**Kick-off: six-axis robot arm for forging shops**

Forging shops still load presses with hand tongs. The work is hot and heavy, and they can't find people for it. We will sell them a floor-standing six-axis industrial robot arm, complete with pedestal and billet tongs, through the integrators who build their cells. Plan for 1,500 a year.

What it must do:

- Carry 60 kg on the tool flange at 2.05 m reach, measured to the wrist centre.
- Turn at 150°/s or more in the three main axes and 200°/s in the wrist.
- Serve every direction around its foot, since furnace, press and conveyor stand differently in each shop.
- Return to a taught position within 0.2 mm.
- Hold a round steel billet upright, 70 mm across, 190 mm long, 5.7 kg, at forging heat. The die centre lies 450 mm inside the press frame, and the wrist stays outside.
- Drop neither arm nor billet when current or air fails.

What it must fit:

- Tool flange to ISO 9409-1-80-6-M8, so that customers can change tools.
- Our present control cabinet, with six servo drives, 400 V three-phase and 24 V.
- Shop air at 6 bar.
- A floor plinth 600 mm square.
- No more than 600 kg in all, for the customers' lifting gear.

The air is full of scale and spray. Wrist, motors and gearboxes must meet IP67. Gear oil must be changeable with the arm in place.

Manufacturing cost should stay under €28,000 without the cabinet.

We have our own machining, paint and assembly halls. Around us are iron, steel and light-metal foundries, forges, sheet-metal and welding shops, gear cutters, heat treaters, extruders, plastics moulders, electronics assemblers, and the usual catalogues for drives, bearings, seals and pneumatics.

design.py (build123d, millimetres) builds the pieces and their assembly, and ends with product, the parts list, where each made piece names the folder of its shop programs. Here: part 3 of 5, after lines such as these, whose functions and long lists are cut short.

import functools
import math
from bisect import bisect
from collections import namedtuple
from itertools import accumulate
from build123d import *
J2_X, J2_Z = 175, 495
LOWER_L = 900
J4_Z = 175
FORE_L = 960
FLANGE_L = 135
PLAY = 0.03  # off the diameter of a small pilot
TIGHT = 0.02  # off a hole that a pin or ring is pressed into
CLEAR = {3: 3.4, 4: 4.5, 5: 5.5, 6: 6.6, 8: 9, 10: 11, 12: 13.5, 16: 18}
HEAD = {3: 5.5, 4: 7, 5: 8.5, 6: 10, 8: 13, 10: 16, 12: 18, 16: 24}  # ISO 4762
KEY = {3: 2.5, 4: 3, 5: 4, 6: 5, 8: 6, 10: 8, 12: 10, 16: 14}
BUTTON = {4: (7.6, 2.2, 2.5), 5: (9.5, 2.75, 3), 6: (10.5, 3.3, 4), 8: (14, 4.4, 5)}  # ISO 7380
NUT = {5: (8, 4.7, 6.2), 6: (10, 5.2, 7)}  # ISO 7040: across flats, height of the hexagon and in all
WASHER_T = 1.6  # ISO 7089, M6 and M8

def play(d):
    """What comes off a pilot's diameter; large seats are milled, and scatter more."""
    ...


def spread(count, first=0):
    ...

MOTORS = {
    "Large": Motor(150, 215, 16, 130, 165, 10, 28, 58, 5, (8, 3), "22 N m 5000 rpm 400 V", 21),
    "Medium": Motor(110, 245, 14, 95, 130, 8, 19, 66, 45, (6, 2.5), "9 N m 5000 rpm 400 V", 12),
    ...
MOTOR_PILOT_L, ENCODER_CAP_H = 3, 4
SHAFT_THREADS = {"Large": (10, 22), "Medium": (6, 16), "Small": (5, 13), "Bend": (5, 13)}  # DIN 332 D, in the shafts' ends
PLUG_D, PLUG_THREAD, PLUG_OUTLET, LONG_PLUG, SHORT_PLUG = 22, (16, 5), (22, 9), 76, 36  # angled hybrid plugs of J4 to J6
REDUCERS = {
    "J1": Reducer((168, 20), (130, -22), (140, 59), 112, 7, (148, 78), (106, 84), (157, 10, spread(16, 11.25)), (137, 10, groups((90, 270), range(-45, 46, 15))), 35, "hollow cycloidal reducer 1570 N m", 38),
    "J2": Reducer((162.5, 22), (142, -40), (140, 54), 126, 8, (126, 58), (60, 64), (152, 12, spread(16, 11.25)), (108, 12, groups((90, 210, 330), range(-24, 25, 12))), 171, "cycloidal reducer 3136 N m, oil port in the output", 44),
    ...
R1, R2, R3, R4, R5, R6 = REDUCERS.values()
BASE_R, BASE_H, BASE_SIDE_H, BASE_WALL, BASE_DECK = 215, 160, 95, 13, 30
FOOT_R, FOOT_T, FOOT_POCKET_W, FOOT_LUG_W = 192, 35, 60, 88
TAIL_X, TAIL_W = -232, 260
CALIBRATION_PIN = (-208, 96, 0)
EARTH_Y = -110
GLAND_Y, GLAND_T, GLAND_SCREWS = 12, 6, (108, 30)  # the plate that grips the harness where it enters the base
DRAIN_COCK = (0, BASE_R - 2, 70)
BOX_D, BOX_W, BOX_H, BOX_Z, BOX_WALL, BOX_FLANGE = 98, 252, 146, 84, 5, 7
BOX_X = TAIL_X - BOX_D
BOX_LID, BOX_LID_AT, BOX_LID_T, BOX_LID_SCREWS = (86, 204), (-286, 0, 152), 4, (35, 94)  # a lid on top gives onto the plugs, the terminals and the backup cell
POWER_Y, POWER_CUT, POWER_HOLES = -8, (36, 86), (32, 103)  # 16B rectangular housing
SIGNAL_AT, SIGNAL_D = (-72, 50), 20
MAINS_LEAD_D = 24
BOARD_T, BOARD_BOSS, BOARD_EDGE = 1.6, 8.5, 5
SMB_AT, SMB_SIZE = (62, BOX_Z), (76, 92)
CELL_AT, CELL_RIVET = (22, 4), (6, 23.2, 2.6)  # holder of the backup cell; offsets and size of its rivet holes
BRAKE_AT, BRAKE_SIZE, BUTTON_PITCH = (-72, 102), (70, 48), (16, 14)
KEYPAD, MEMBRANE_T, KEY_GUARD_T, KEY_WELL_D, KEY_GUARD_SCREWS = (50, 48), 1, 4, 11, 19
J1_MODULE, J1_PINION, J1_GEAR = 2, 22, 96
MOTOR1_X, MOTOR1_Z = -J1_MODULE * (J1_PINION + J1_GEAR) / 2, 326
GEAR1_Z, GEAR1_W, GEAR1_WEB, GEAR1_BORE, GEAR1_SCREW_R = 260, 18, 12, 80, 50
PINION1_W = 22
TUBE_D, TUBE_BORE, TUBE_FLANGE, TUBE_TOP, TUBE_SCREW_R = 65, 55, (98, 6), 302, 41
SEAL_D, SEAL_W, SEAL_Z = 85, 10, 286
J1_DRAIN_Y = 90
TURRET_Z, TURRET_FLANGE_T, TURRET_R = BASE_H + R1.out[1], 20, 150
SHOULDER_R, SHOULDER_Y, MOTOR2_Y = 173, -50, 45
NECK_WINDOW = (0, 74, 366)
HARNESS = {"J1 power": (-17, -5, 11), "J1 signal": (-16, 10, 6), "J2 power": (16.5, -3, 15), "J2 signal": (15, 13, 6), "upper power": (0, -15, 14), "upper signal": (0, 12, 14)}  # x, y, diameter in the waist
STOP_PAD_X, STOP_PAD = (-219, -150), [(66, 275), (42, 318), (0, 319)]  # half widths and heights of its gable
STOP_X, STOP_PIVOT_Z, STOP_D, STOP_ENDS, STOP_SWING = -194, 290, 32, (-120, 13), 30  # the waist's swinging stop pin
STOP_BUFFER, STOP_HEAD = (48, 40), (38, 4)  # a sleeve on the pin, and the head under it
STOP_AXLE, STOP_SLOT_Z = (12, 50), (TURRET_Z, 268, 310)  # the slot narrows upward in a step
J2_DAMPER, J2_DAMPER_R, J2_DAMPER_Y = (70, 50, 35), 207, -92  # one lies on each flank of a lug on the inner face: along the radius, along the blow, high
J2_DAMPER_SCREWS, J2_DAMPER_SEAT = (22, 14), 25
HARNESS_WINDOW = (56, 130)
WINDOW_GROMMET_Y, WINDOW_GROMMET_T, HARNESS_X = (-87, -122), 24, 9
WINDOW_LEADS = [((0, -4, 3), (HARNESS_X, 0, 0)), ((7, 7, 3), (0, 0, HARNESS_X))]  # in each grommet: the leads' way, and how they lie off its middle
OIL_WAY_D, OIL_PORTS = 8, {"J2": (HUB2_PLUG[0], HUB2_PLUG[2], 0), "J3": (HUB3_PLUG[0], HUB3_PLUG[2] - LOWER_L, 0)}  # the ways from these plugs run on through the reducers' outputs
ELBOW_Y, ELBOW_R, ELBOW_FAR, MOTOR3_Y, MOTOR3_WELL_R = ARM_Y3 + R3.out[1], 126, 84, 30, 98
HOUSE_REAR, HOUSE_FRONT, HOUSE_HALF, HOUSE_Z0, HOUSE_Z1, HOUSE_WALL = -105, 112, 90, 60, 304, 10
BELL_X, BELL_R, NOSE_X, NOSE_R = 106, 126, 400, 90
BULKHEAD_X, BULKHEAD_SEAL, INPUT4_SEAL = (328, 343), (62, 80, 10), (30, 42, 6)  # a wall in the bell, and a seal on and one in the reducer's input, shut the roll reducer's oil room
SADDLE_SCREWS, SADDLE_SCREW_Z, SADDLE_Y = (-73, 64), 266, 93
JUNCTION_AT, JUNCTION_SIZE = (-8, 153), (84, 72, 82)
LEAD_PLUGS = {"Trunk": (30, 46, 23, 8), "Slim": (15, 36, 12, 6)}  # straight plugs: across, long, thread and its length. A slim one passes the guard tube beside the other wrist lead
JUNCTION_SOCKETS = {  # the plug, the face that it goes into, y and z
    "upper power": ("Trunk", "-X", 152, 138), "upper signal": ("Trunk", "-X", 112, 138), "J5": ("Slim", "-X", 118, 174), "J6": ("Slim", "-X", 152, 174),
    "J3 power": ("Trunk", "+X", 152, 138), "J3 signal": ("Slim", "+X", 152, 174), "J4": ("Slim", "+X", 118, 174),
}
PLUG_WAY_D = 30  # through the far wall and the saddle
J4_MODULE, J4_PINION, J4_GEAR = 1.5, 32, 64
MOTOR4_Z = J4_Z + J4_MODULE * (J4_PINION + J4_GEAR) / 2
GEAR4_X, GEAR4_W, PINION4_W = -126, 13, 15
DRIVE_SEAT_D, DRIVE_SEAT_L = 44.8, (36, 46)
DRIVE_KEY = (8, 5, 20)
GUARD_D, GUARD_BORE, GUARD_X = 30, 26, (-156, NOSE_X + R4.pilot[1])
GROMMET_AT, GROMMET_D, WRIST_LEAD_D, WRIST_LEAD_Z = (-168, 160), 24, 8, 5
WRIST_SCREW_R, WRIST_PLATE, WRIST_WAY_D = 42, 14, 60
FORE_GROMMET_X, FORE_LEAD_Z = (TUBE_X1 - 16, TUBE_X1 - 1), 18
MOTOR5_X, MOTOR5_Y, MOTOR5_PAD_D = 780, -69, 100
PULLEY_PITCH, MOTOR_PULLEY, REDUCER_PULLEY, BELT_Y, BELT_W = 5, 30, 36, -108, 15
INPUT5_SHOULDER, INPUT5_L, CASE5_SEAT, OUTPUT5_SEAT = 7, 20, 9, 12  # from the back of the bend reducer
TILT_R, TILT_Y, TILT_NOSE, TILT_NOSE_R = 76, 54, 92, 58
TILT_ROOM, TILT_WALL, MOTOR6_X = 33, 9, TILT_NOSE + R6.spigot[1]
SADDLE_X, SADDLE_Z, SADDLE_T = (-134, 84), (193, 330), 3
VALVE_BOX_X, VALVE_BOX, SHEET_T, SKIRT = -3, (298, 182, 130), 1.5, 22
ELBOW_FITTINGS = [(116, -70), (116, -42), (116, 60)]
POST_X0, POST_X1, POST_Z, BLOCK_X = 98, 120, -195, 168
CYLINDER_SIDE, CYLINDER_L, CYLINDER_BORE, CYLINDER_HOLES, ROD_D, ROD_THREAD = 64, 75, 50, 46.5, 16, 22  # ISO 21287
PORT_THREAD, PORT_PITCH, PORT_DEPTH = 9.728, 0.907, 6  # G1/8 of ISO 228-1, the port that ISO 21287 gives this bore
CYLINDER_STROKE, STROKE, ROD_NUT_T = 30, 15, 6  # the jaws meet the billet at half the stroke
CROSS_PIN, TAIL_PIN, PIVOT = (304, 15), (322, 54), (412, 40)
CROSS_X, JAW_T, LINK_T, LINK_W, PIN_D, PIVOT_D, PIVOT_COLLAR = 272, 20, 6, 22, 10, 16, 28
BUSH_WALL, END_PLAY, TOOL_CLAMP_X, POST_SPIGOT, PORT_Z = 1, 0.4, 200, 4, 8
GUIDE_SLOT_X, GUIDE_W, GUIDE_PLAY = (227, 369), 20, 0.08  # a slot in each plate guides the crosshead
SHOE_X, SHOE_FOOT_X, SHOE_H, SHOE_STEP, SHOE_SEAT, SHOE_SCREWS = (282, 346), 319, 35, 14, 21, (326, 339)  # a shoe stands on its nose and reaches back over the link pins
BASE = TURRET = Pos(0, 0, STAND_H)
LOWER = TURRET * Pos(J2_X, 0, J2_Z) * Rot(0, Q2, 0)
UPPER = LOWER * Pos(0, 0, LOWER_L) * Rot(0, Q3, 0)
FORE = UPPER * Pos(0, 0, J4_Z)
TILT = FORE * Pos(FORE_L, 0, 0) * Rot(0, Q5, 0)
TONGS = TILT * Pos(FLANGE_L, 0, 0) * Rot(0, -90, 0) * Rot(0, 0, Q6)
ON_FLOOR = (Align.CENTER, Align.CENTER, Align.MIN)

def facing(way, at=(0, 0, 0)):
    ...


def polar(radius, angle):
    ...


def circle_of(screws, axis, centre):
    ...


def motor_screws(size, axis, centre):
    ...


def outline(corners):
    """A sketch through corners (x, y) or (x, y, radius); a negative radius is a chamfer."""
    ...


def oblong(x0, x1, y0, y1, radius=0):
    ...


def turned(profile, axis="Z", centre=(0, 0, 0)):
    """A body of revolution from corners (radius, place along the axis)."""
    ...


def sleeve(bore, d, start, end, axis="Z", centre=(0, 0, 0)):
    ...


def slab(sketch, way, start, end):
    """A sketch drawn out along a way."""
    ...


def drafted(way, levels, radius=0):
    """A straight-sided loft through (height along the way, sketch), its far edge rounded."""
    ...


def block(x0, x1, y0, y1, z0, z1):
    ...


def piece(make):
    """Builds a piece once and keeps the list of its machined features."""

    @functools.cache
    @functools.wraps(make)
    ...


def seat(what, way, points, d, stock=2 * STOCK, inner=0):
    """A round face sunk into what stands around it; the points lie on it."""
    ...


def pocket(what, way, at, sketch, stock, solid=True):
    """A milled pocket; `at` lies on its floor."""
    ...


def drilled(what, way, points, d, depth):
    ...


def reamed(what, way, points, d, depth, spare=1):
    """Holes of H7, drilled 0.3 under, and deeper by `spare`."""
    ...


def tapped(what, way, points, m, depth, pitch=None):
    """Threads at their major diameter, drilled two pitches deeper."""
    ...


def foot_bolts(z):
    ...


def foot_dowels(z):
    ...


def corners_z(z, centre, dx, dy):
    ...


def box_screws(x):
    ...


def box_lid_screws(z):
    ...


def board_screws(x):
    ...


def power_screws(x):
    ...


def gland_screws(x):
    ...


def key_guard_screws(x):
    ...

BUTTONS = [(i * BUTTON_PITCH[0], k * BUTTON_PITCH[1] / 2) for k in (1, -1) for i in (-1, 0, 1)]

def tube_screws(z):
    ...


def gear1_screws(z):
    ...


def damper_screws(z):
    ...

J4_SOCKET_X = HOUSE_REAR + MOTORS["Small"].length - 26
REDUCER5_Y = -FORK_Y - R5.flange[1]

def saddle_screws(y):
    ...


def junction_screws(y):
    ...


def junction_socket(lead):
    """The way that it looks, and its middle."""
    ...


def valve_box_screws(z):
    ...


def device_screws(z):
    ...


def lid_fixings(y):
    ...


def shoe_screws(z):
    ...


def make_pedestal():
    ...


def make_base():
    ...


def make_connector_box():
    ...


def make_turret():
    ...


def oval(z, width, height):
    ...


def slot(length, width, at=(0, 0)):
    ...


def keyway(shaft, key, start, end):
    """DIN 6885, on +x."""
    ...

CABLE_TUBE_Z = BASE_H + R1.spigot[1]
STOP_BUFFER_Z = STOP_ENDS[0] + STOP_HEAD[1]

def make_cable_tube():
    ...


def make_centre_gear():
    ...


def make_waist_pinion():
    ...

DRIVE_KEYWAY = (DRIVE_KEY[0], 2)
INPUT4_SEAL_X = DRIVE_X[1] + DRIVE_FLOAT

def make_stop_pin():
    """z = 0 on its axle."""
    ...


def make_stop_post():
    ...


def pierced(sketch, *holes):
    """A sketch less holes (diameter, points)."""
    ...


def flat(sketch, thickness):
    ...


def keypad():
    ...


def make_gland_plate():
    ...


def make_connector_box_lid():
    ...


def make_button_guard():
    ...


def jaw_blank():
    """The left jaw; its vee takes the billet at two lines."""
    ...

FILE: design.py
@piece
def make_jaw():
    with BuildPart() as part:
        add(flat(jaw_blank(), JAW_T))
        reamed("pivot bush", "+Z", [(*PIVOT, JAW_T)], PIVOT_D + 2 * BUSH_WALL, JAW_T + 1)
        reamed("link bush", "+Z", [(*TAIL_PIN, JAW_T)], PIN_D + 2 * BUSH_WALL, JAW_T + 1)
    return part.part


def crosshead_blank():
    x, y = CROSS_PIN
    side = [(CROSS_X, -14, 2), (x - 12, -y - 11, 10), (x + 10, -y - 11, 10), (SHOE_X[1], -GUIDE_W / 2, 2)]
    return outline(side + [(a, -b, r) for a, b, r in side[::-1]])


@piece
def make_crosshead():
    with BuildPart() as part:
        add(flat(crosshead_blank(), JAW_T))
        reamed("link bushes", "+Z", [(CROSS_PIN[0], side * CROSS_PIN[1], JAW_T) for side in (1, -1)], PIN_D + 2 * BUSH_WALL, JAW_T + 1)
        tapped("shoe screws", "+Z", shoe_screws(JAW_T), 5, JAW_T + 2)
        tapped("piston rod", "-X", [(CROSS_X, 0, JAW_T / 2)], 12, 19, 1.25)
    return part.part


def guide_shoe_blank():
    half = (GUIDE_W - GUIDE_PLAY) / 2
    return oblong(*SHOE_X, -half, half, 2)


@piece
def make_guide_shoe():
    """z = 0 on the crosshead."""
    with BuildPart() as part:
        add(flat(guide_shoe_blank(), SHOE_H))
        pocket("room for the links", "-Z", (0, 0, SHOE_STEP), oblong(SHOE_X[0] - 10, SHOE_FOOT_X, -GUIDE_W, GUIDE_W, 9), SHOE_STEP)
        drilled("screws", "-Z", shoe_screws(0), CLEAR[5], SHOE_SEAT + 1)
        seat("screw seats", "+Z", shoe_screws(SHOE_SEAT), 9, SHOE_H - SHOE_SEAT)
    return part.part


def board_blank(size):
    w, h = size
    return pierced(oblong(-w / 2, w / 2, -h / 2, h / 2), (3.2, corners_z(0, (0, 0), w / 2 - BOARD_EDGE, h / 2 - BOARD_EDGE)))


@piece
def make_measurement_board():
    dx, dy, d = CELL_RIVET
    return flat(pierced(board_blank(SMB_SIZE), (d, [(CELL_AT[0] + side * dx, CELL_AT[1] + side * dy) for side in (1, -1)])), BOARD_T)


@piece
def make_brake_board():
    return flat(board_blank(BRAKE_SIZE), BOARD_T)


# ==== Bent sheet; inside radius of one thickness
def channel(half, height, t):
    """A U that stands on y = 0, by its outside sizes."""
    return outline([(-half, height), (-half, 0, 2 * t), (half, 0, 2 * t), (half, height), (half - t, height), (half - t, t, t), (t - half, t, t), (t - half, height)])


SEAM = 0.5


def add_pan(length, width, height, t):
    """A floor on z = 0 with four walls, open at the corner seams."""
    x, y = length / 2, width / 2
    add(slab(channel(y, height, t), "+X", 2 * t - x + 1, x - 2 * t - 1))
    add(slab(channel(x, height, t), "-Y", 2 * t - y + 1, y - 2 * t - 1))
    for side in (1, -1):
        add(block(-x, x, *sorted((side * y, side * (y - t))), 2 * t + 1, height))
        add(block(*sorted((side * x, side * (x - t))), t + SEAM - y, y - t - SEAM, 2 * t + 1, height))


LID_PILOT = 3.2
VALVE_BOX_FRAME = Pos(VALVE_BOX_X, 0, SADDLE_Z[1])
LID_PLAY = (1, 0.4)  # for the bends and the powder; across, where the screws draw, the box's long walls can spring by their seams
LID_SIZE = (VALVE_BOX[0] + 2 * SHEET_T + LID_PLAY[0], VALVE_BOX[1] + 2 * SHEET_T + LID_PLAY[1], SKIRT)
SADDLE_HOLES = [(CLEAR[6], valve_box_screws(0)), (CLEAR[5], device_screws(0))]


def in_box(points):
    return [(x - VALVE_BOX_X, y, z - SADDLE_Z[1]) for x, y, z in points]


VALVE_BOX_HOLES = [(CLEAR[6], in_box(valve_box_screws(0))), (CLEAR[5], in_box(device_screws(0))), (16.5, in_box([(x, y, 0) for x, y in ELBOW_FITTINGS]))]

@piece
def make_saddle():
    """Its top lies on z = 0."""
    half, height = SADDLE_Y + SADDLE_T, SADDLE_Z[1] - SADDLE_Z[0]
    with BuildPart() as part:
        add(slab(Rot(0, 0, 180) * channel(half, height, SADDLE_T), "+X", *SADDLE_X))
        for x, _, z in saddle_screws(0):
            add(sleeve(0, CLEAR[8], -half, half, "Y", (x, 0, z - SADDLE_Z[1])), mode=Mode.SUBTRACT)
        add([sleeve(0, d, -SADDLE_T, 0, "Z", point) for d, points in SADDLE_HOLES for point in points], mode=Mode.SUBTRACT)
        add(sleeve(0, PLUG_WAY_D, 0, half, "Y", (J4_SOCKET_X, 0, MOTOR4_Z - SADDLE_Z[1])), mode=Mode.SUBTRACT)
    return part.part


@piece
def make_valve_box():
    with BuildPart() as part:
        add_pan(*VALVE_BOX, SHEET_T)
        for d, points in VALVE_BOX_HOLES:
            add([sleeve(0, d, 0, SHEET_T, "Z", (x, y, 0)) for x, y, _ in points], mode=Mode.SUBTRACT)
        add([sleeve(0, LID_PILOT, -100, 100, "Y", at) for at in in_box(lid_fixings(0))], mode=Mode.SUBTRACT)
    return part.part


@piece
def make_valve_box_lid():
    """Drawn open side up."""
    with BuildPart() as part:
        add_pan(*LID_SIZE, SHEET_T)
        add([sleeve(0, CLEAR[4], -100, 100, "Y", (x, 0, LID_TOP - z)) for x, _, z in in_box(lid_fixings(0))], mode=Mode.SUBTRACT)
    return part.part


LID_TOP = VALVE_BOX[2] + 2 * SHEET_T


# ==== Bought parts, to their catalogue sizes
def hexagon(across, start, end):
    return slab(outline([polar(across / math.sqrt(3), angle) for angle in spread(6)]), "+Z", start, end)


@piece
def make_cap_screw(m, length):
    with BuildPart() as part:
        add(turned([(0, -length), (m / 2, -length, -0.1 * m), (m / 2, 0), (HEAD[m] / 2, 0), (HEAD[m] / 2, m, -0.08 * m), (0, m)]))
        add(hexagon(KEY[m], 0.45 * m, m), mode=Mode.SUBTRACT)
    return part.part


@piece
def make_button_screw(m, length):
    d, height, key = BUTTON[m]
    with BuildPart() as part:
        add(turned([(0, -length), (m / 2, -length, -0.1 * m), (m / 2, 0), (d / 2, 0), (d / 2, 0.2 * height), (0.38 * d, 0.7 * height), (0.22 * d, height), (0, height)]))
        add(hexagon(key, 0.4 * height, height), mode=Mode.SUBTRACT)
    return part.part


@piece
def make_tapping_screw(d, length):
    with BuildPart() as part:
        add(turned([(0, -length), (d / 2, d / 2 - length), (d / 2, 0), (0.95 * d, 0), (0.95 * d, 0.72 * d, 0.5 * d), (0, 0.72 * d)]))
        add([block(-2, 2, -0.4, 0.4, 1.2, 4), block(-0.4, 0.4, -2, 2, 1.2, 4)], mode=Mode.SUBTRACT)
    return part.part


@piece
def make_set_screw(m, length):
    with BuildPart() as part:
        add(turned([(0, -length), (m / 2, -length, -0.6), (m / 2, 0), (0, 0)]))
        add(hexagon(m / 2, -2.3, 0), mode=Mode.SUBTRACT)
    return part.part


@piece
def make_lock_nut(m):
    across, body, height = NUT[m]
    with BuildPart() as part:
        add([hexagon(across, 0, body), turned([(0, body), (0.47 * across, body), (0.4 * across, height), (0, height)])])
        add(sleeve(0, m, 0, height), mode=Mode.SUBTRACT)
    return part.part


@piece
def make_rod_nut():
    with BuildPart() as part:
        add(hexagon(18, 0, ROD_NUT_T))
        add(sleeve(0, 12, 0, ROD_NUT_T), mode=Mode.SUBTRACT)
    return part.part


LINK_Z = JAW_T / 2 + END_PLAY
CLIP_D, CLIP_Z = 8, -2 * (LINK_Z + LINK_T) - END_PLAY - 1


@piece
def make_clevis_pin():
    """z = 0 under its head."""
    r, groove = PIN_D / 2 - 0.025, CLIP_D / 2
    return turned([(0, -38), (r, -38, -1), (r, CLIP_Z - 0.05), (groove, CLIP_Z - 0.05), (groove, CLIP_Z + 1.05), (r, CLIP_Z + 1.05), (r, 0), (7, 0), (7, 3, -0.8), (0, 3)])


@piece
def make_clip():
    with BuildPart() as part:
        add(sleeve(CLIP_D, 2 * CLIP_D, 0, 1))
        add(block(0, CLIP_D, -3.5, 3.5, 0, 1), mode=Mode.SUBTRACT)
    return part.part


@piece
def make_dowel(d, length):
    return turned([(0, 0), (d / 2, 0, -d / 10), (d / 2, length, -d / 10), (0, length)])


@piece
def make_ring(bore_d, d, width):
    """A washer, a bush, a bearing ring or a lip seal."""
    return sleeve(bore_d, d, 0, width)


@piece
def make_o_ring(bore_d, cord):
    with BuildPart() as part:
        Torus((bore_d + cord) / 2, cord / 2)
    return part.part


@piece
def make_oil_plug():
    with BuildPart() as part:
        add(turned([(0, -8), (5, -8, -0.6), (5, 0), (7, 0), (7, 3, -0.5), (0, 3)]))
        add(hexagon(5, -2, 3), mode=Mode.SUBTRACT)
    return part.part


@piece
def make_key():
    return slab(slot(DRIVE_KEY[2], DRIVE_KEY[0]), "+Z", 0, DRIVE_KEY[1])


@piece
def make_damper():
    """z = 0 on its seat; it is struck on +y."""
    length, thick, height = J2_DAMPER
    with BuildPart() as part:
        add(slab(oblong(-length / 2, length / 2, -thick / 2, thick / 2, 4), "+Z", 0, height))
        seat("heads", "+Z", damper_screws(J2_DAMPER_SEAT), 15, height)
        drilled("screws", "+Z", damper_screws(J2_DAMPER_SEAT), CLEAR[8], J2_DAMPER_SEAT)
    return part.part


DRAIN_OUTLET, COCK_TAIL = (18, 0, 14), 28


@piece
def make_drain_elbow():
    with BuildPart() as part:
        add(turned([(0, -8), (5, -8, -0.6), (5, 0), (6.5, 0), (6.5, DRAIN_OUTLET[2] + 7, 3), (0, DRAIN_OUTLET[2] + 7)]))
        add([hexagon(14, 0, 5), sleeve(0, 10, 0, DRAIN_OUTLET[0], "X", (0, 0, DRAIN_OUTLET[2]))])
    return part.part


@piece
def make_drain_cock():
    with BuildPart() as part:
        add(turned([(0, -COCK_TAIL), (5, -COCK_TAIL), (5, -14), (8, -14, -1), (8, 0), (8.5, 0), (8.5, 20, -1), (0, 20)]))
        add(hexagon(22, 0, 7))
    return part.part


# ---- Servo motors: z = 0 on the flange, the shaft toward +z
def motor_lengths(size):
    """The rear of the stator, the rear of the brake, the rotor's radius, the bearings' outer radius and width."""
    m = MOTORS[size]
    return -round(0.64 * m.length), -round(0.8 * m.length), round(0.25 * m.side), round(0.2 * m.side), round(0.1 * m.side)


def motor_outline(size, inset=0):
    """The frame, its corners sunk for the screws."""
    m = MOTORS[size]
    half, notch = m.side / 2 - inset, m.circle / 2 / math.sqrt(2) - HEAD[m.m] / 2 - 1.5 - inset
    quarter = [(half, notch, 2), (notch, notch, min(HEAD[m.m] / 2, half - notch - 2.5)), (notch, half, 2)]
    side = quarter + [(-a, b, r) for a, b, r in quarter[::-1]]
    return outline(side + [(-a, -b, r) for a, b, r in side])


def motor_journal(size):
    return MOTORS[size].shaft / 2 + 3


@piece
def make_stator(size):
    m, (rear, _, rotor, race, width) = MOTORS[size], motor_lengths(size)
    half, neck = m.side / 2, motor_journal(size) + 0.3
    with BuildPart() as part:
        add(slab(oblong(-half, half, -half, half, m.side / 12), "+Z", -m.flange, 0))
        add(slab(motor_outline(size), "+Z", rear, -m.flange))
        add(turned([(0, 0), ((m.pilot - play(m.pilot)) / 2, 0), ((m.pilot - play(m.pilot)) / 2, MOTOR_PILOT_L, -0.5), (0, MOTOR_PILOT_L)]))
        front, back = -4 - width, rear + 2 + width
        add(turned([(0, rear), (neck, rear), (neck, rear + 2), (race, rear + 2), (race, back), (rotor + 0.7, back), (rotor + 0.7, front), (race, front), (race, -4), (neck, -4), (neck, MOTOR_PILOT_L), (0, MOTOR_PILOT_L)]), mode=Mode.SUBTRACT)
        if size == "Wrist":
            add_sockets(size)
        if size in ("Small", "Bend"):
            tapped("flange", "+Z", motor_screws(size, "Z", (0, 0, 0)), m.m, m.flange)
        else:
            drilled("flange", "+Z", motor_screws(size, "Z", (0, 0, 0)), CLEAR[m.m], m.flange)
    return part.part


@piece
def make_rotor(size):
    m, (rear, _, rotor, _, width) = MOTORS[size], motor_lengths(size)
    journal, shaft, front, back = motor_journal(size), (m.shaft - 0.02) / 2, -6 - width, rear + 4 + width
    key_l = m.shaft_l - m.shoulder - 2
    with BuildPart() as part:
        add(turned([(0, 8 - m.length), (journal - 3, 8 - m.length), (journal - 3, rear - 1), (journal, rear - 1), (journal, back - 2), (journal + 1.5, back - 2), (journal + 1.5, back), (rotor, back), (rotor, front), (journal + 1.5, front),
                    (journal + 1.5, front + 2), (journal, front + 2), (journal, m.shoulder), (shaft, m.shoulder), (shaft, m.shaft_l, -0.5), (0, m.shaft_l)]))
        add(block(0, shaft + m.key[1], -m.key[0] / 2, m.key[0] / 2, m.shoulder + 1, m.shoulder + 1 + key_l))
        if size in SHAFT_THREADS:
            tapped("shaft end", "+Z", [(0, 0, m.shaft_l)], *SHAFT_THREADS[size])
    return part.part


@piece
def make_motor_bearing(size):
    _, _, _, race, width = motor_lengths(size)
    return sleeve(2 * motor_journal(size) + 0.04, 2 * race, 0, width)


@piece
def make_brake(size):
    """Magnet body, armature and friction disc behind the stator."""
    rear, end, *_ = motor_lengths(size)
    r, inner = round(0.36 * MOTORS[size].side), motor_journal(size)
    return turned([(inner - 2.7, end), (r, end, -1), (r, rear - 8), (r - 3, rear - 8), (r - 3, rear - 5), (r, rear - 5), (r, rear), (inner + 1, rear), (inner + 1, rear - 2), (inner - 2.7, rear - 2)])


@piece
def make_encoder(size):
    _, end, *_ = motor_lengths(size)
    m = MOTORS[size]
    return sleeve(2 * motor_journal(size) - 5.4, round(0.42 * m.side), 9 - m.length, end)


def sockets(size):
    """The face of each socket and the way that it looks. The J6 motor's lies on the bend axis."""
    m = MOTORS[size]
    hybrid = {"Small": (m.side / 2 + 12, 0, HOUSE_REAR - J4_SOCKET_X, "+X"), "Bend": (0, 0, -m.length - 8, "-Z"), "Wrist": (m.side / 2 + 2, 0, -MOTOR6_X, "+X")}
    return [hybrid[size]] if size in hybrid else [(m.side / 2 + 20, side * 17, 36 - m.length, "+X") for side in (1, -1)]


def add_sockets(size):
    m = MOTORS[size]
    for x, y, z, way in sockets(size):
        height = 1 + (x - m.side / 2 if way == "+X" else -z - m.length)
        add(facing(way, (x, y, z)) * turned([(0, -height), (12, -height), (12, 0, -0.5), (0, 0)]))
        if m.side < 100:
            tapped("socket", way, [(x, y, z)], *PLUG_THREAD, 1)


@piece
def make_motor_plug(length):
    """z = 0 on the socket; the coupling sleeve reaches up to the outlet, which looks along x."""
    (d, depth), (reach, drop) = PLUG_THREAD, PLUG_OUTLET
    with BuildPart() as part:
        add(turned([(0, -depth), (d / 2, -depth, -0.6), (d / 2, 0), (PLUG_D / 2, 0, -1), (PLUG_D / 2, length, 2), (0, length)]))
        add(turned([(0, 0), (6.5, 0), (6.5, reach, -1), (0, reach)], "X", (0, 0, length - drop)))
    return part.part


@piece
def make_motor_cover(size):
    m, rear = MOTORS[size], motor_lengths(size)[0]
    cap = round(m.side / 6)
    with BuildPart() as part:
        add(drafted("-Z", [(-rear, motor_outline(size)), (m.length - cap, motor_outline(size)), (m.length, motor_outline(size, m.side / 14))]))
        if m.side > 100:
            half = 0.3 * m.side
            add(drafted("-Z", [(m.length + rise, oblong(rise - half, half - rise, rise - half, half - rise, 8)) for rise in (0, ENCODER_CAP_H)]))
        add(turned([(0, 3 - m.length), (0.28 * m.side, 3 - m.length), (0.38 * m.side, cap - m.length), (0.38 * m.side, rear), (0, rear)]), mode=Mode.SUBTRACT)
        if size != "Wrist":
            add_sockets(size)
    return part.part


# ---- Reducers
J1_SLEEVE = (TUBE_D / 2 + 1.5, 48, 58)  # bore, shaft and flange radii of the waist reducer's input
INPUT_RACES = {"J1": (64, 76), "J4": (-14, -6), "J5": (28, 36)}  # ball races of the inputs that no motor shaft carries
INPUT_R = {"J1": J1_SLEEVE[1], "J2": 23, "J3": 18, "J4": 31, "J5": 15, "J6": 11}
# Inputs that a motor shaft carries: the motor, and how far its flange lies behind the reducer's
CARRIED = {"J2": ("Large", MOTOR2_Y - SHOULDER_Y), "J3": ("Medium", MOTOR3_Y - ELBOW_Y), "J6": ("Wrist", -R6.spigot[1])}
# A bolt draws the input gears of J2 and J3 against the shaft's shoulder; that of J3 also sits on the journal behind it
DRAW_BOLT_L, DRAW_BOLT_SET, INPUT3_SKIRT = 90, {"J2": 19, "J3": 13}, 25


def draw_bolt(axis):
    """Its thread, and where its head sits in the reducer."""
    size, gap = CARRIED[axis]
    return SHAFT_THREADS[size][0], MOTORS[size].shaft_l - gap - DRAW_BOLT_SET[axis] + DRAW_BOLT_L


def main_bearings(axis):
    """Half the section, and where each main bearing starts."""
    r = REDUCERS[axis]
    half, floor = r.race, r.spigot[1] + (10 if axis in ("J1", "J6") else 3)
    return half, (floor, r.body[1] - 3 - 2 * half)


def bearing_seats(axis, gap):
    half, places = main_bearings(axis)
    hub = REDUCERS[axis].hub
    return [sleeve(2 * (hub - half - gap), 2 * (hub + half), z, z + 2 * half) for z in places]


def o_ring_size(axis):
    """Bore and cord of the ring in the case's spigot, and where it lies."""
    r = REDUCERS[axis]
    return 2 * r.spigot[0] - 4.8, 3, -6 if r.spigot[1] else r.flange[1] + 6


@piece
def make_reducer_case(axis):
    r = REDUCERS[axis]
    (flange, t), (spigot, rear), (body, top) = r.flange, r.spigot, r.body
    spigot, body, inside = spigot - play(2 * spigot) / 2, body - play(2 * body) / 2, r.hub + 0.3
    with BuildPart() as part:
        add(sleeve(2 * inside, 2 * flange, 0, t))
        if rear:
            add(turned([(inside, rear), (spigot, rear, -1), (spigot, 0), (inside, 0)]))
        if top > t:
            add(turned([(inside, t), (body, t), (body, top, -1), (inside, top)]))
        if axis == "J1":
            add(sleeve(TUBE_D + 0.05, 2 * inside + 2, rear, rear + 8))
            tapped("cable tube", "-Z", tube_screws(rear), 5, 8)
            tapped("drain", "-Z", [(0, J1_DRAIN_Y, rear)], 10, 8, 1)
        if axis == "J6":
            add(sleeve(MOTORS["Wrist"].pilot, 2 * inside + 2, rear, rear + 8))
            tapped("motor", "-Z", motor_screws("Wrist", "Z", (0, 0, rear)), 4, 7)
        if axis == "J5":
            seat("heads", "-Z", circle_of(r.case_screws, "Z", (0, 0, CASE5_SEAT)), 11, CASE5_SEAT)
        d, _, z = o_ring_size(axis)
        add(sleeve(d, 2 * flange, z - 2, z + 2), mode=Mode.SUBTRACT)
        add(bearing_seats(axis, 0), mode=Mode.SUBTRACT)
        add([sleeve(0, CLEAR[r.case_screws[1]], 0, t, "Z", at) for at in circle_of(r.case_screws, "Z", (0, 0, 0))], mode=Mode.SUBTRACT)
    return part.part


@piece
def make_reducer_output(axis):
    r = REDUCERS[axis]
    (out, face_z), (pilot, pilot_z), m = r.out, r.pilot, r.out_screws[1]
    rear, room = main_bearings(axis)[1][0] - 1.5, INPUT_R[axis] + 0.05
    screws = circle_of(r.out_screws, "Z", (0, 0, face_z))
    with BuildPart() as part:
        add(sleeve(0, 2 * r.hub - (play(2 * pilot) if pilot == r.hub else 0), rear, face_z))
        if out > r.hub:
            add(sleeve(0, 2 * out, r.body[1] + 1, face_z))
        if pilot_z > face_z:
            add(turned([(0, face_z), (pilot - play(2 * pilot) / 2, face_z), (pilot - play(2 * pilot) / 2, pilot_z, -0.8), (0, pilot_z)]))
        add(bearing_seats(axis, 0.02), mode=Mode.SUBTRACT)
        add(sleeve(0, 2 * room, rear, {"J1": pilot_z, "J4": 6, "J6": 7}.get(axis, face_z - 12)), mode=Mode.SUBTRACT)
        if race := INPUT_RACES.get(axis):
            add(sleeve(0, 2 * room + 10, race[0] - 0.05, race[1] + 0.05), mode=Mode.SUBTRACT)
        if axis == "J4":
            add(sleeve(0, GUARD_D + 0.1, 0, pilot_z), mode=Mode.SUBTRACT)
        if port := OIL_PORTS.get(axis):
            add(sleeve(0, OIL_WAY_D, rear, pilot_z, "Z", port), mode=Mode.SUBTRACT)
        if axis == "J5":
            seat("heads", "-Z", circle_of(r.out_screws, "Z", (0, 0, OUTPUT5_SEAT)), 11, OUTPUT5_SEAT)
            drilled("screws", "+Z", screws, CLEAR[m], face_z)
        else:
            tapped("screws", "+Z", screws, m, face_z - r.body[1] - 1 if out > r.hub else min(2 * m + 2, face_z - 6))
    return part.part


@piece
def make_main_bearing(axis):
    half, _ = main_bearings(axis)
    hub = REDUCERS[axis].hub
    return sleeve(2 * (hub - half), 2 * (hub + half), 0, 2 * half)


@piece
def make_reducer_input(axis):
    """Input gear, centre sleeve or eccentric shaft."""
    r = INPUT_R[axis]
    with BuildPart() as part:
        if race := INPUT_RACES.get(axis):
            add(sleeve(2 * r - 2, 2 * r + 10, *race))
        if axis == "J1":
            inner, top = J1_SLEEVE[0], GEAR1_Z - BASE_H
            add(turned([(inner, -12), (r, -12), (r, top - 15), (J1_SLEEVE[2], top - 15), (J1_SLEEVE[2], top), ((GEAR1_BORE - PLAY) / 2, top), ((GEAR1_BORE - PLAY) / 2, top + 6, -0.5), (inner, top + 6)]))
            tapped("centre gear", "+Z", gear1_screws(top), 6, 11)
        elif axis == "J4":
            start, end = BULKHEAD_X[0] + 1 - NOSE_X, INPUT4_SEAL_X - NOSE_X
            add(turned([(DRIVE_SEAT_D / 2, start, -1.5), (r - 1, start), (r, start + 3), (r, 5.5), (GUARD_D / 2 + 1, 5.5), (GUARD_D / 2 + 1, end), (DRIVE_SEAT_D / 2, end)]))
            add([keyway(DRIVE_SEAT_D, DRIVE_KEYWAY, start, end), sleeve(0, INPUT4_SEAL[1], end, end + INPUT4_SEAL[2])], mode=Mode.SUBTRACT)
        elif axis == "J5":
            shaft, key, end = MOTORS["Bend"].shaft / 2 - 0.01, MOTORS["Bend"].key, INPUT5_SHOULDER - INPUT5_L
            add(turned([(0, end), (shaft, end, -0.5), (shaft, INPUT5_SHOULDER), (r, INPUT5_SHOULDER), (r, R5.out[1] - 12.5), (0, R5.out[1] - 12.5)]))
            add(block(0, shaft + key[1], -key[0] / 2, key[0] / 2, end + 1, INPUT5_SHOULDER - 1))
            tapped("shaft end", "-Z", [(0, 0, end)], 5, 13)
        else:
            m, gap = MOTORS[CARRIED[axis][0]], CARRIED[axis][1]
            start, end = m.shoulder - gap, m.shaft_l - gap + 1
            add(turned([(m.shaft / 2, start, -0.5), (r, start), (r, top := 6.5 if axis == "J6" else REDUCERS[axis].out[1] - 12.5), (0, top), (0, end), (m.shaft / 2, end)]))
            if axis == "J3":
                add(turned([(journal := motor_journal("Medium") + PLAY / 2, start - INPUT3_SKIRT, -0.5), (r, start - INPUT3_SKIRT), (r, start), (journal, start)]))
            add(keyway(m.shaft, m.key, start, end), mode=Mode.SUBTRACT)
            if axis in DRAW_BOLT_SET:
                bolt, head = draw_bolt(axis)
                add([sleeve(0, CLEAR[bolt], end, head), sleeve(0, HEAD[bolt] + 2, head, top)], mode=Mode.SUBTRACT)
    return part.part


# ---- Belt drive of the bend axis, 5 mm pitch. The belt is drawn without its teeth
def pulley_radius(count):
    return count * PULLEY_PITCH / 2 / math.pi - 0.57


@piece
def make_pulley(count, start, flanged):
    """z = 0 on the belt's inner edge, +z outward; the hub starts at `start`."""
    m, r, top = MOTORS["Bend"], pulley_radius(count), BELT_W + 2
    with BuildPart() as part:
        Cylinder(r, BELT_W + 1, align=ON_FLOOR)
        with PolarLocations(r - 0.5, count):
            Cylinder(1.55, BELT_W + 1, align=ON_FLOOR, mode=Mode.SUBTRACT)
        if flanged:
            add([sleeve(0, 2 * r + 5, -1, 0), sleeve(0, 2 * r + 5, BELT_W + 1, top)])
        add(sleeve(0, 28, start, 0))
        add([sleeve(0, m.shaft, start, top), keyway(m.shaft, m.key, start, top), sleeve(0, 22, PULLEY_SEAT, top)], mode=Mode.SUBTRACT)
    return part.part


PULLEY_SEAT = 12.5


def belt_outline(grow):
    small, large, span = pulley_radius(MOTOR_PULLEY) + grow, pulley_radius(REDUCER_PULLEY) + grow, FORE_L - MOTOR5_X
    angle = 90 + math.degrees(math.asin((large - small) / span))
    (ax, ay), (bx, by) = polar(small, angle), polar(large, angle)
    with BuildSketch() as sketch:
        with BuildLine():
            Line((ax - span, ay), (bx, by))
            ThreePointArc((bx, by), (large, 0), (bx, -by))
            Line((bx, -by), (ax - span, -ay))
            ThreePointArc((ax - span, -ay), (-span - small, 0), (ax - span, ay))
        make_face()
    return sketch.sketch


@piece
def make_belt():
    return slab(belt_outline(1.7) - belt_outline(0), "+Z", 0.5, BELT_W + 0.5)


# ---- Electrics and air
GRIP = 0.4  # off a hole that holds a cable or hose
EDGE_BUSH_L = 8


@piece
def make_power_socket():
    """z = 0 on the box, y along its length."""
    w, h = POWER_HOLES
    with BuildPart() as part:
        add(slab(oblong(-22, 22, -h / 2 - 6, h / 2 + 6, 5), "+Z", 0, 4))
        add(slab(oblong(-21, 21, -46, 46, 4), "+Z", 4, 28))
        add(slab(oblong(-16, 16, -40, 40, 3), "+Z", -16, 44))
        drilled("screws", "+Z", corners_z(4, (0, 0), w / 2, h / 2), CLEAR[4], 4)
    return part.part


@piece
def make_power_plug():
    with BuildPart() as part:
        add(drafted("+Z", [(28, oblong(-21.5, 21.5, -46.5, 46.5, 5)), (60, oblong(-21.5, 21.5, -46.5, 46.5, 5)), (98, oblong(-20, 20, -30, 30, 5))]))
        tapped("gland", "+Z", [(0, 0, 98)], 32, 10, 1.5)
        add(slab(oblong(-16.05, 16.05, -40.05, 40.05, 3), "+Z", 28, 44.5), mode=Mode.SUBTRACT)
    return part.part


@piece
def make_cable_gland():
    with BuildPart() as part:
        add(turned([(0, -8), (16, -8, -1), (16, 0), (17, 0), (17, 24, 5), (0, 24)]))
        add([hexagon(35, 0, 5), hexagon(35, 10, 17)])
        add(sleeve(0, MAINS_LEAD_D, 4, 24), mode=Mode.SUBTRACT)
    return part.part


@piece
def make_signal_connector():
    with BuildPart() as part:
        add(turned([(0, -12), (SIGNAL_D / 2, -12, -1), (SIGNAL_D / 2, 0), (11, 0), (11, 12), (14, 12), (14, 30), (12, 32), (12, 62), (8, 72), (0, 72)]))
        add(hexagon(26, 0, 5))
    return part.part


@piece
def make_button_cover():
    with BuildPart() as part:
        add(slab(keypad(), "+Z", 0, MEMBRANE_T))
        add([turned([(0, MEMBRANE_T), (3, MEMBRANE_T), (3, 3, 1.5), (0, 3)], "Z", (x, y, 0)) for x, y in BUTTONS])
    return part.part


@piece
def make_junction():
    """Plug-in distributor of the upper arm's harness, with a keyed socket for each lead."""
    (w, h, d), (x, z) = JUNCTION_SIZE, JUNCTION_AT
    with BuildPart() as part:
        add(slab(oblong(x - w / 2, x + w / 2, z - h / 2, z + h / 2, 8), "-Y", -HOUSE_HALF - 5, -HOUSE_HALF))
        add(slab(oblong(junction_socket("J5")[1][0], junction_socket("J4")[1][0], z - h / 2, z + h / 2, 5), "-Y", -HOUSE_HALF - d, -HOUSE_HALF))
        fillet(part.faces().sort_by(Axis.Y)[-1].edges(), 3)
        drilled("screws", "+Y", junction_screws(HOUSE_HALF + 5), CLEAR[5], 5)
        for lead, (plug, *_) in JUNCTION_SOCKETS.items():
            way, middle = junction_socket(lead)
            tapped("socket", way, [middle], *LEAD_PLUGS[plug][2:], 1)
    return part.part


@piece
def make_lead_plug(size):
    """z = 0 on the socket."""
    d, length, thread, depth = LEAD_PLUGS[size]
    return turned([(0, -depth), (thread / 2, -depth, -0.6), (thread / 2, 0), (d / 2, 0, -0.5), (d / 2, length / 3), (0.45 * d, length / 3), (0.45 * d, length - 8), (0.35 * d, length), (0, length)])


@piece
def make_forearm_grommet():
    """Slit; it grips the two wrist leads in front of their coil."""
    r, length = WRIST_WAY_D / 2 + 1, FORE_GROMMET_X[1] - FORE_GROMMET_X[0]
    with BuildPart() as part:
        add(turned([(0, 0), (r, 0, -2), (r, length), (0, length)]))
        add([sleeve(0, WRIST_LEAD_D - GRIP, 0, length, "Z", (0, side * FORE_LEAD_Z, 0)) for side in (1, -1)], mode=Mode.SUBTRACT)
    return part.part


@piece
def make_grommet():
    """Slit; it grips the two wrist leads. z = 0 under its outer lip."""
    r = GROMMET_D / 2 + 0.4
    with BuildPart() as part:
        add(turned([(0, -7), (r + 1.6, -7), (r + 1.6, -5.5), (r, -5.5), (r, 0), (r + 3, 0), (r + 3, 2.5, 1), (0, 2.5)]))
        add([sleeve(0, WRIST_LEAD_D - GRIP, -7, 2.5, "Z", (0, side * WRIST_LEAD_Z, 0)) for side in (1, -1)], mode=Mode.SUBTRACT)
    return part.part


@piece
def make_edge_bush(bore_d):
    r = bore_d / 2
    return turned([(r - 2, -EDGE_BUSH_L), (r + 0.4, -EDGE_BUSH_L, -1), (r + 0.4, 0), (r + 2, 0), (r + 2, 2), (r - 2, 2, 1.5)])


@piece
def make_window_grommet(k):
    """Slit; it shuts a window of the lower arm and grips the two upper leads at a slant. y = 0 on its outer face."""
    (width, height), t, (way, apart) = HARNESS_WINDOW, WINDOW_GROMMET_T, WINDOW_LEADS[k]
    with BuildPart() as part:
        add(slab(oval(0, width + 2, height + 2), "+Y", -t, 0))
        chamfer(part.faces().sort_by(Axis.Y)[0].edges(), 3)
        for side in (1, -1):
            add(Plane(Vector(apart) * side - (0, t / 2, 0), z_dir=way) * sleeve(0, HARNESS["upper power"][2] - GRIP, -2 * t, 2 * t), mode=Mode.SUBTRACT)
    return part.part


@piece
def make_harness_grommet():
    """Slit rubber bush that grips the six leads; z = 0 under its lip."""
    r = TUBE_BORE / 2
    with BuildPart() as part:
        add(turned([(0, -12), (r + 0.6, -12, -1.5), (r + 0.6, 0), (r + 3, 0), (r + 3, 3, 1), (0, 3)]))
        add([sleeve(0, d - GRIP, -12, 3, "Z", (x, y, 0)) for x, y, d in HARNESS.values()], mode=Mode.SUBTRACT)
    return part.part


@piece
def make_device(height):
    """The valve or the input and output module, on its foot."""
    with BuildPart() as part:
        add(slab(oblong(-57, 57, -16, 16, 3), "+Z", 0, 6))
        add(slab(oblong(-42, 42, -16, 16, 3), "+Z", 6, height))
        drilled("screws", "+Z", [(side * 50, 0, 6) for side in (1, -1)], CLEAR[5], 6)
    return part.part


@piece
def make_elbow_fitting():
    """Push-in bulkhead elbow; z = 0 under the box's floor."""
    with BuildPart() as part:
        add(turned([(0, -24), (10, -24, 6), (10, 0), (8.25, 0), (8.25, SHEET_T), (9, SHEET_T), (8, 14), (0, 14)]))
        add(turned([(0, 0), (9, 0), (9, 26, -1), (0, 26)], "X", (0, 0, -14)))
    return part.part


CLAMP_H, HOSE_D, HOSE_X = 26, 14, 18


@piece
def make_hose_clamp():
    """Twin clamp, DIN 3015-3, z = 0 on its seat. Its two halves are drawn as one"""
    with BuildPart() as part:
        add(slab(oblong(-31, 31, -12, 12, 3), "+Z", 0, CLAMP_H))
        add([sleeve(0, HOSE_D - GRIP, -12, 12, "Y", (side * HOSE_X, 0, CLAMP_H / 2 + 2)) for side in (1, -1)], mode=Mode.SUBTRACT)
        drilled("screw", "+Z", [(0, 0, CLAMP_H)], CLEAR[8], CLAMP_H)
    return part.part


PISTON_Z, PISTON_L = 27, 16


@piece
def make_cylinder_barrel():
    """z = 0 on its rear face."""
    half = CYLINDER_SIDE / 2
    with BuildPart() as part:
        add(slab(oblong(-half, half, -half, half, 5), "+Z", 0, CYLINDER_L))
        add([sleeve(0, CYLINDER_BORE, PISTON_Z - STROKE, PISTON_Z - STROKE + CYLINDER_STROKE + PISTON_L), sleeve(0, ROD_D + 0.05, PISTON_Z, CYLINDER_L)], mode=Mode.SUBTRACT)
        drilled("screws", "+Z", corners_z(CYLINDER_L, (0, 0), CYLINDER_HOLES / 2, CYLINDER_HOLES / 2), CLEAR[6], CYLINDER_L)
        tapped("closing port", "+X", [(half, 0, PORT_Z)], PORT_THREAD, PORT_DEPTH, PORT_PITCH)
    return part.part


CHECK_VALVE_L, PILOT_PORT = 28, (14, 0, 18)


@piece
def make_check_valve():
    with BuildPart() as part:
        add(turned([(0, -PORT_DEPTH), (PORT_THREAD / 2, -PORT_DEPTH, -0.6), (PORT_THREAD / 2, 0), (6.2, 0), (6.2, CHECK_VALVE_L, -1), (0, CHECK_VALVE_L)]))
        add([hexagon(13, 0, 8), sleeve(0, 8, 0, PILOT_PORT[0], "X", (0, 0, PILOT_PORT[2]))])
    return part.part


ROD_END = CROSS_X - BLOCK_X - ROD_NUT_T


@piece
def make_cylinder_rod():
    piston, top = CYLINDER_BORE / 2 - 0.03, PISTON_Z + PISTON_L
    return turned([(0, PISTON_Z), (piston, PISTON_Z), (piston, top), (ROD_D / 2, top), (ROD_D / 2, ROD_END), (6, ROD_END), (6, ROD_END + ROD_THREAD, -0.8), (0, ROD_END + ROD_THREAD)])


# ==== Where everything stands
Lot = namedtuple("Lot", "make sizes places facts")
LOTS = {}
ORANGE, STEEL, BLACK = "#ee6a1a paint", "steel", "blackened steel"


def made(name, make, material, finish, *places, **more):
    LOTS[name] = Lot(make, (), places, dict(folder=make.__name__[5:], material=material, finish=finish, **more))


def bought(name, sold_as, make, sizes, *places, **more):
    LOTS[name] = Lot(make, sizes, places, dict(bought=sold_as, **more))


def at(body, frame, way="+Z", points=((0, 0, 0),), turn=0):
    """Places on a body: one at each point of a frame, z along the way."""
    return [(body, frame * facing(way, point).location * Rot(0, 0, turn)) for point in points]


def screws(name, m, length, *places):
    bought(name, f"ISO4762 M{m}x{length}", make_cap_screw, (m, length), *places, finish=BLACK)


def button_screws(name, m, length, *places):
    bought(name, f"ISO7380 M{m}x{length}", make_button_screw, (m, length), *places)


def lock_nuts(name, m, *places):
    bought(name, f"ISO7040 M{m}", make_lock_nut, (m,), *places)


def washers(name, m, *places):
    bought(name, f"ISO7089 M{m}", make_ring, (m + 0.4, 2 * m, WASHER_T), *places)


def lip_seal(name, size, place):
    """Drawn free: the lip is under its shaft's size, the rim over its bore's."""
    shaft, d, width = size
    bought(name, f"radial shaft seal {shaft}x{d}x{width} FKM", make_ring, (shaft - 1, d + 0.3, width), place, material="rubber FKM", finish="black rubber", grams=round((d * d - shaft * shaft) * width / 850))


def bushes(name, d, *places):
    bought(name, f"wrapped bronze bush ISO 3547, {d}x{d + 2 * BUSH_WALL}x{JAW_T}, graphite filled", make_ring, (d, d + 2 * BUSH_WALL + 2 * TIGHT, JAW_T), *places, material="bronze", finish="bronze", grams=0.6 * d)


def buffer_sleeve(name, pin, d, length, place, finish="black rubber"):
    bought(name, f"polyurethane buffer sleeve {pin}x{d}x{length}, 92 Shore A", make_ring, (pin - GRIP, d, length), place, material="TPU", finish=finish, grams=round((d * d - pin * pin) * length / 1070))


def dowels(name, d, length, *places):
    bought(name, f"ISO2338 {d}x{length}", make_dowel, (d, length), *places)


def bearing(name, sold_as, size, outer, inner, grams):
    bore_d, d, width = size
    middle = (bore_d + d) / 2
    bought(f"{name} outer ring", sold_as, make_ring, (middle + 0.04, d, width), outer, material=STEEL, finish=STEEL, grams=0.55 * grams)
    bought(f"{name} inner ring", sold_as, make_ring, (bore_d, middle, width), inner, material=STEEL, finish=STEEL, grams=0.45 * grams)


def copies(name):
    lot = LOTS[name]
    return [place * lot.make(*lot.sizes) for _, place in lot.places]


def on(frame, way, point, turn=0):
    return frame * facing(way, point).location * Rot(0, 0, turn)


# Motors: axis, size, body, frame, turn of the frame, turn of the rotor
MOTOR_PLACES = [
    ("J1", "Medium", "turret", on(TURRET, "-Z", (MOTOR1_X, 0, MOTOR1_Z)), -90, 180 / J1_PINION),
    ("J2", "Large", "turret", on(TURRET, "-Y", (J2_X, MOTOR2_Y, J2_Z)), -90, 0),
    ("J3", "Medium", "arm housing", on(UPPER, "-Y", (0, MOTOR3_Y, 0)), 0, 0),
    ("J4", "Small", "arm housing", on(UPPER, "-X", (HOUSE_REAR, 0, MOTOR4_Z)), 0, 180 / J4_PINION),
    ("J5", "Bend", "forearm", on(FORE, "-Y", (MOTOR5_X, MOTOR5_Y, 0)), 180, 0),
    ("J6", "Wrist", "tilt", on(TILT, "+X", (TILT_NOSE + R6.spigot[1], 0, 0)), 0, 0),
]
ROTOR = {axis: frame * Rot(0, 0, turn) for axis, _, _, frame, _, turn in MOTOR_PLACES}
STATOR = {axis: frame * Rot(0, 0, turn) for axis, _, _, frame, turn, _ in MOTOR_PLACES}
# Reducers: body and frame of the case and of the output, and the body of the input
REDUCER_PLACES = {
    "J1": (("base", BASE * Pos(0, 0, BASE_H)), ("turret", TURRET * Pos(0, 0, BASE_H)), "J1 input"),
    "J2": (("turret", on(TURRET, "-Y", (J2_X, SHOULDER_Y, J2_Z))), ("lower arm", on(LOWER, "-Y", (0, SHOULDER_Y, 0))), "J2 rotor"),
    "J3": (("arm housing", on(UPPER, "-Y", (0, ELBOW_Y, 0))), ("lower arm", on(LOWER, "-Y", (0, ELBOW_Y, LOWER_L))), "J3 rotor"),
    "J4": (("arm housing", on(UPPER, "+X", (NOSE_X, 0, J4_Z))), ("forearm", on(FORE, "+X", (NOSE_X, 0, 0))), "J4 input"),
    "J5": (("forearm", on(FORE, "+Y", (FORE_L, REDUCER5_Y, 0))), ("tilt", on(TILT, "+Y", (0, REDUCER5_Y, 0))), "J5 input"),
    "J6": (("tilt", on(TILT, "+X", (TILT_NOSE, 0, 0))), ("flange", on(TONGS, "-Z", (0, 0, FLANGE_L - TILT_NOSE))), "J6 rotor"),
}

UNIT_KG = {}

for size, m in MOTORS.items():
    mine = [(axis, body) for axis, s, body, *_ in MOTOR_PLACES if s == size]
    fixed = [(body, STATOR[axis]) for axis, body in mine]
    sold_as = f"AC servo motor, {m.side} mm frame, {m.rating}, with shaft seal, 24 V brake and multi-turn absolute encoder"
    finish, UNIT_KG[sold_as] = ORANGE if m.side > 100 else "black paint", m.kg
    rear, _, _, _, width = motor_lengths(size)
    bought(f"{size} motor stator", sold_as, make_stator, (size,), *fixed, material=STEEL, finish=finish)
    bought(f"{size} motor rotor", sold_as, make_rotor, (size,), *[(f"{axis} rotor", ROTOR[axis]) for axis, _ in mine], material=STEEL, finish=STEEL)
    bought(f"{size} motor bearing", sold_as, make_motor_bearing, (size,), *[(body, frame * Pos(0, 0, z)) for body, frame in fixed for z in (-4 - width, rear + 2)], material=STEEL, finish=STEEL)
    bought(f"{size} motor brake", sold_as, make_brake, (size,), *fixed, material=STEEL, finish=BLACK)
    bought(f"{size} motor encoder", sold_as, make_encoder, (size,), *fixed, material=STEEL, finish=BLACK)
    bought(f"{size} motor cover", sold_as, make_motor_cover, (size,), *fixed, material="aluminium", finish=finish)

for axis, (case, output, shaft) in REDUCER_PLACES.items():
    r = REDUCERS[axis]
    unit = dict(material=STEEL, finish=STEEL)
    sold_as = f"{r.kind}, {r.ratio}:1"
    UNIT_KG[sold_as] = r.kg
    bought(f"{axis} reducer case", sold_as, make_reducer_case, (axis,), case, material=STEEL, finish=ORANGE if axis in ("J2", "J3", "J4") else "dark grey paint")
    bought(f"{axis} reducer output", sold_as, make_reducer_output, (axis,), output, material=STEEL, finish=ORANGE if axis == "J4" else "dark grey paint")
    bought(f"{axis} reducer input", sold_as, make_reducer_input, (axis,), (shaft, case[1]), **unit)
    bought(f"{axis} main bearing", sold_as, make_main_bearing, (axis,), *[(case[0], case[1] * Pos(0, 0, z)) for z in main_bearings(axis)[1]], **unit)
    d, cord, z = o_ring_size(axis)
    bought(f"{axis} O-ring", f"ORING {d:g}x{cord}", make_o_ring, (d, cord), (case[0], case[1] * Pos(0, 0, z)), material="rubber FKM", finish="black rubber")
    if axis in DRAW_BOLT_SET:
        bolt, head = draw_bolt(axis)
        screws(f"{axis} draw bolt", bolt, DRAW_BOLT_L, (shaft, case[1] * Pos(0, 0, head)))

# Plugs of the three small motors: body, place and length
PLUGS = {axis: (body, on(STATOR[axis], sockets(size)[0][3], sockets(size)[0][:3], turn), length)
         for (axis, size, body, *_), turn, length in zip(MOTOR_PLACES[3:], (-90, 180, -90), (LONG_PLUG, SHORT_PLUG, LONG_PLUG))}
for name, length in (("Long motor plug", LONG_PLUG), ("Short motor plug", SHORT_PLUG)):
    bought(name, f"angled hybrid motor plug M16, keyed, 630 V 10 A, IP67, {length} long", make_motor_plug, (length,), *[plug[:2] for plug in PLUGS.values() if plug[2] == length], material="aluminium", finish="nickel", grams=length,
           threads=[{"male": True, "d": PLUG_THREAD[0], "pitch": 1, "from": [0, 0, 0], "to": [0, 0, -PLUG_THREAD[1]]}])

# ---- Pedestal and base
made("Pedestal", make_pedestal, "cast iron", "#c9c9c4 paint", ("base", BASE))
made("Base", make_base, "ductile iron", ORANGE, ("base", BASE))
dowels("Foot dowel", 12, 30, *at("base", BASE, "+Z", foot_dowels(-15)))
dowels("Calibration pin", 16, 40, ("base", BASE * Pos(*CALIBRATION_PIN[:2], BASE_H - 18)))
# J1's peak torque puts 15.5 kN on the post and bends it to 340 MPa, of 750 at yield. In a crash at full speed and reach, 2.6 kJ, the post gives at 58 kN and bends over by 24 degrees;
# its boss stays under 180 MPa, the pin still reaches 35 mm below its tip, and post and buffer are renewed
made("Stop post", make_stop_post, "alloy steel 42CrMo4", BLACK, ("base", BASE * Pos(-STOP_X, 0, 0)))
bought("Foot washer", "ISO7089 M16", make_ring, (17, 30, 3), *at("base", BASE, "+Z", foot_bolts(FOOT_T)))
screws("Foot bolt", 16, 65, *at("base", BASE, "+Z", foot_bolts(FOOT_T + 3)))
made("Connector box", make_connector_box, "aluminium A356", "#2a2a2c paint", ("base", BASE))
screws("Connector box screw", 6, 20, *at("base", BASE, "-X", box_screws(TAIL_X - BOX_FLANGE)))
made("Connector box lid", make_connector_box_lid, "mild steel S235", "#2a2a2c paint", ("base", BASE * Pos(BOX_LID_AT)))
button_screws("Connector lid screw", 4, 12, *at("base", BASE * Pos(BOX_LID_AT), "+Z", box_lid_screws(BOX_LID_T)))
BOARD_X = BOX_X + BOX_WALL + BOARD_BOSS
made("Measurement board", make_measurement_board, "FR4", "green", ("base", on(BASE, "+X", (BOARD_X, *SMB_AT))))
made("Brake board", make_brake_board, "FR4", "green", ("base", on(BASE, "-X", (BOARD_X + BOARD_T, *BRAKE_AT))))
screws("Board screw", 3, 6, *at("base", BASE, "+X", board_screws(BOARD_X + BOARD_T)))
bought("Button cover", "silicone key membrane, six keys", make_button_cover, (), *at("base", BASE, "-X", [(BOX_X, *BRAKE_AT)]), material="silicone", finish="black rubber", grams=3)
made("Button guard", make_button_guard, "mild steel S235", "#2a2a2c paint", *at("base", BASE, "-X", [(BOX_X - MEMBRANE_T, *BRAKE_AT)]))
button_screws("Button guard screw", 4, 12, *at("base", BASE, "-X", key_guard_screws(BOX_X - MEMBRANE_T - KEY_GUARD_T)))
POWER = "modular heavy-duty connector 16B, 12 poles 40 A and 16 poles 16 A, 500 V, and earth, keyed and latched"
bought("Power socket", POWER, make_power_socket, (), *at("base", BASE, "-X", [(BOX_X, POWER_Y, BOX_Z)]), material="aluminium", finish="light grey paint", grams=260)
bought("Power plug", POWER, make_power_plug, (), *at("base", BASE, "-X", [(BOX_X, POWER_Y, BOX_Z)]), material="aluminium", finish="light grey paint", grams=340)
bought("Cable gland", "cable gland M32x1.5 with strain relief", make_cable_gland, (), *at("base", BASE, "-X", [(BOX_X - 98, POWER_Y, BOX_Z)]), material="brass", finish="nickel", grams=110,
       threads=[{"male": True, "d": 32, "pitch": 1.5, "from": [0, 0, 0], "to": [0, 0, -8]}])
screws("Power socket screw", 4, 10, *at("base", BASE, "-X", power_screws(BOX_X - 4)))
made("Gland plate", make_gland_plate, "aluminium 6061-T6", "aluminium", *at("base", BASE, "-X", [(TAIL_X, 0, 0)]))
screws("Gland plate screw", 6, 20, *at("base", BASE, "-X", gland_screws(TAIL_X - GLAND_T)))
bought("Earth terminal", "ring terminal M6 for 4 mm2", make_ring, (6.4, 12, 1), *at("base", BASE, "-X", [(TAIL_X - GLAND_T, EARTH_Y, BOX_Z)]), material="copper", finish="copper", grams=0.7)
screws("Earth screw", 6, 20, *at("base", BASE, "-X", [(TAIL_X - GLAND_T - 1, EARTH_Y, BOX_Z)]))
bought("Signal connector", "round connector M20, 17 poles, keyed, with its plug", make_signal_connector, (), *at("base", BASE, "-X", [(BOX_X, *SIGNAL_AT)]), material="brass", finish="nickel", grams=120,
       threads=[{"male": True, "d": SIGNAL_D, "pitch": 1.5, "from": [0, 0, 0], "to": [0, 0, -12]}])

# ---- Waist
made("Cable tube", make_cable_tube, "steel C45", BLACK, ("base", BASE))
screws("Cable tube screw", 5, 14, *at("base", BASE, "-Z", tube_screws(CABLE_TUBE_Z - TUBE_FLANGE[1])))
bought("Harness grommet", f"slit cable grommet and strain relief for a {TUBE_BORE} mm bore", make_harness_grommet, (), *at("base", BASE, "+X", [(TAIL_X, GLAND_Y, BOX_Z)], -90), *at("turret", TURRET, "+Y", [NECK_WINDOW]), material="rubber NBR", finish="black rubber", grams=35)
bought("Waist bush", f"smooth cable bush for a {TUBE_BORE} mm bore", make_edge_bush, (TUBE_BORE,), *at("base", BASE, "-Z", [(0, 0, CABLE_TUBE_Z - TUBE_FLANGE[1])]), *at("base", BASE, "+Z", [(0, 0, TUBE_TOP)]), material="TPE", finish="black plastic", grams=5)
DRAIN_ELBOW = on(BASE, "-Z", (0, J1_DRAIN_Y, CABLE_TUBE_Z), -90)
bought("Drain elbow", "swivel hose elbow M10x1 for 8 mm oil hose", make_drain_elbow, (), ("base", DRAIN_ELBOW), material="brass", finish="nickel", grams=25, threads=[{"male": True, "d": 10, "pitch": 1, "from": [0, 0, 0], "to": [0, 0, -8]}])
bought("Drain cock", "capped oil drain M16x1.5 with swivel hose tail", make_drain_cock, (), *at("base", BASE, "+Y", [DRAIN_COCK]), material="brass", finish="nickel", grams=60, threads=[{"male": True, "d": 16, "pitch": 1.5, "from": [0, 0, 0], "to": [0, 0, -14]}])
screws("J1 case screw", 10, 35, *at("base", BASE, "+Z", circle_of(R1.case_screws, "Z", (0, 0, BASE_H + R1.flange[1]))))
made("Centre gear", make_centre_gear, "case-hardening steel 16MnCr5", STEEL, ("J1 input", BASE * Pos(0, 0, GEAR1_Z)))
screws("Centre gear screw", 6, 20, *at("J1 input", BASE, "+Z", gear1_screws(GEAR1_Z + GEAR1_WEB)))
made("Turret", make_turret, "ductile iron", ORANGE, ("turret", TURRET))
lip_seal("Lip seal", (TUBE_D, SEAL_D, SEAL_W), ("turret", TURRET * Pos(0, 0, SEAL_Z)))
made("Stop pin", make_stop_pin, "alloy steel 42CrMo4", BLACK, ("stop pin", TURRET * Pos(STOP_X, 0, STOP_PIVOT_Z)))
buffer_sleeve("Stop buffer", STOP_D, *STOP_BUFFER, ("stop pin", TURRET * Pos(STOP_X, 0, STOP_PIVOT_Z + STOP_BUFFER_Z)))
dowels("Stop pin axle", *STOP_AXLE, *at("turret", TURRET, "+X", [(STOP_PAD_X[0] + 1, 0, STOP_PIVOT_Z)]))
screws("Turret screw", 10, 35, *at("turret", TURRET, "+Z", circle_of(R1.out_screws, "Z", (0, 0, TURRET_Z + TURRET_FLANGE_T))))
PINION1_END, PINION4_END = MOTORS["Medium"].shoulder + PINION1_W, MOTORS["Small"].shoulder + PINION4_W
made("Waist pinion", make_waist_pinion, "case-hardening steel 16MnCr5", STEEL, ("J1 rotor", ROTOR["J1"] * Pos(0, 0, MOTORS["Medium"].shoulder)))
bought("Waist pinion washer", "shaft end washer 6.4x26x2", make_ring, (6.4, 26, 2), ("J1 rotor", ROTOR["J1"] * Pos(0, 0, PINION1_END)), material=STEEL, finish=STEEL, grams=8)
screws("Waist pinion screw", 6, 14, ("J1 rotor", ROTOR["J1"] * Pos(0, 0, PINION1_END + 2)))
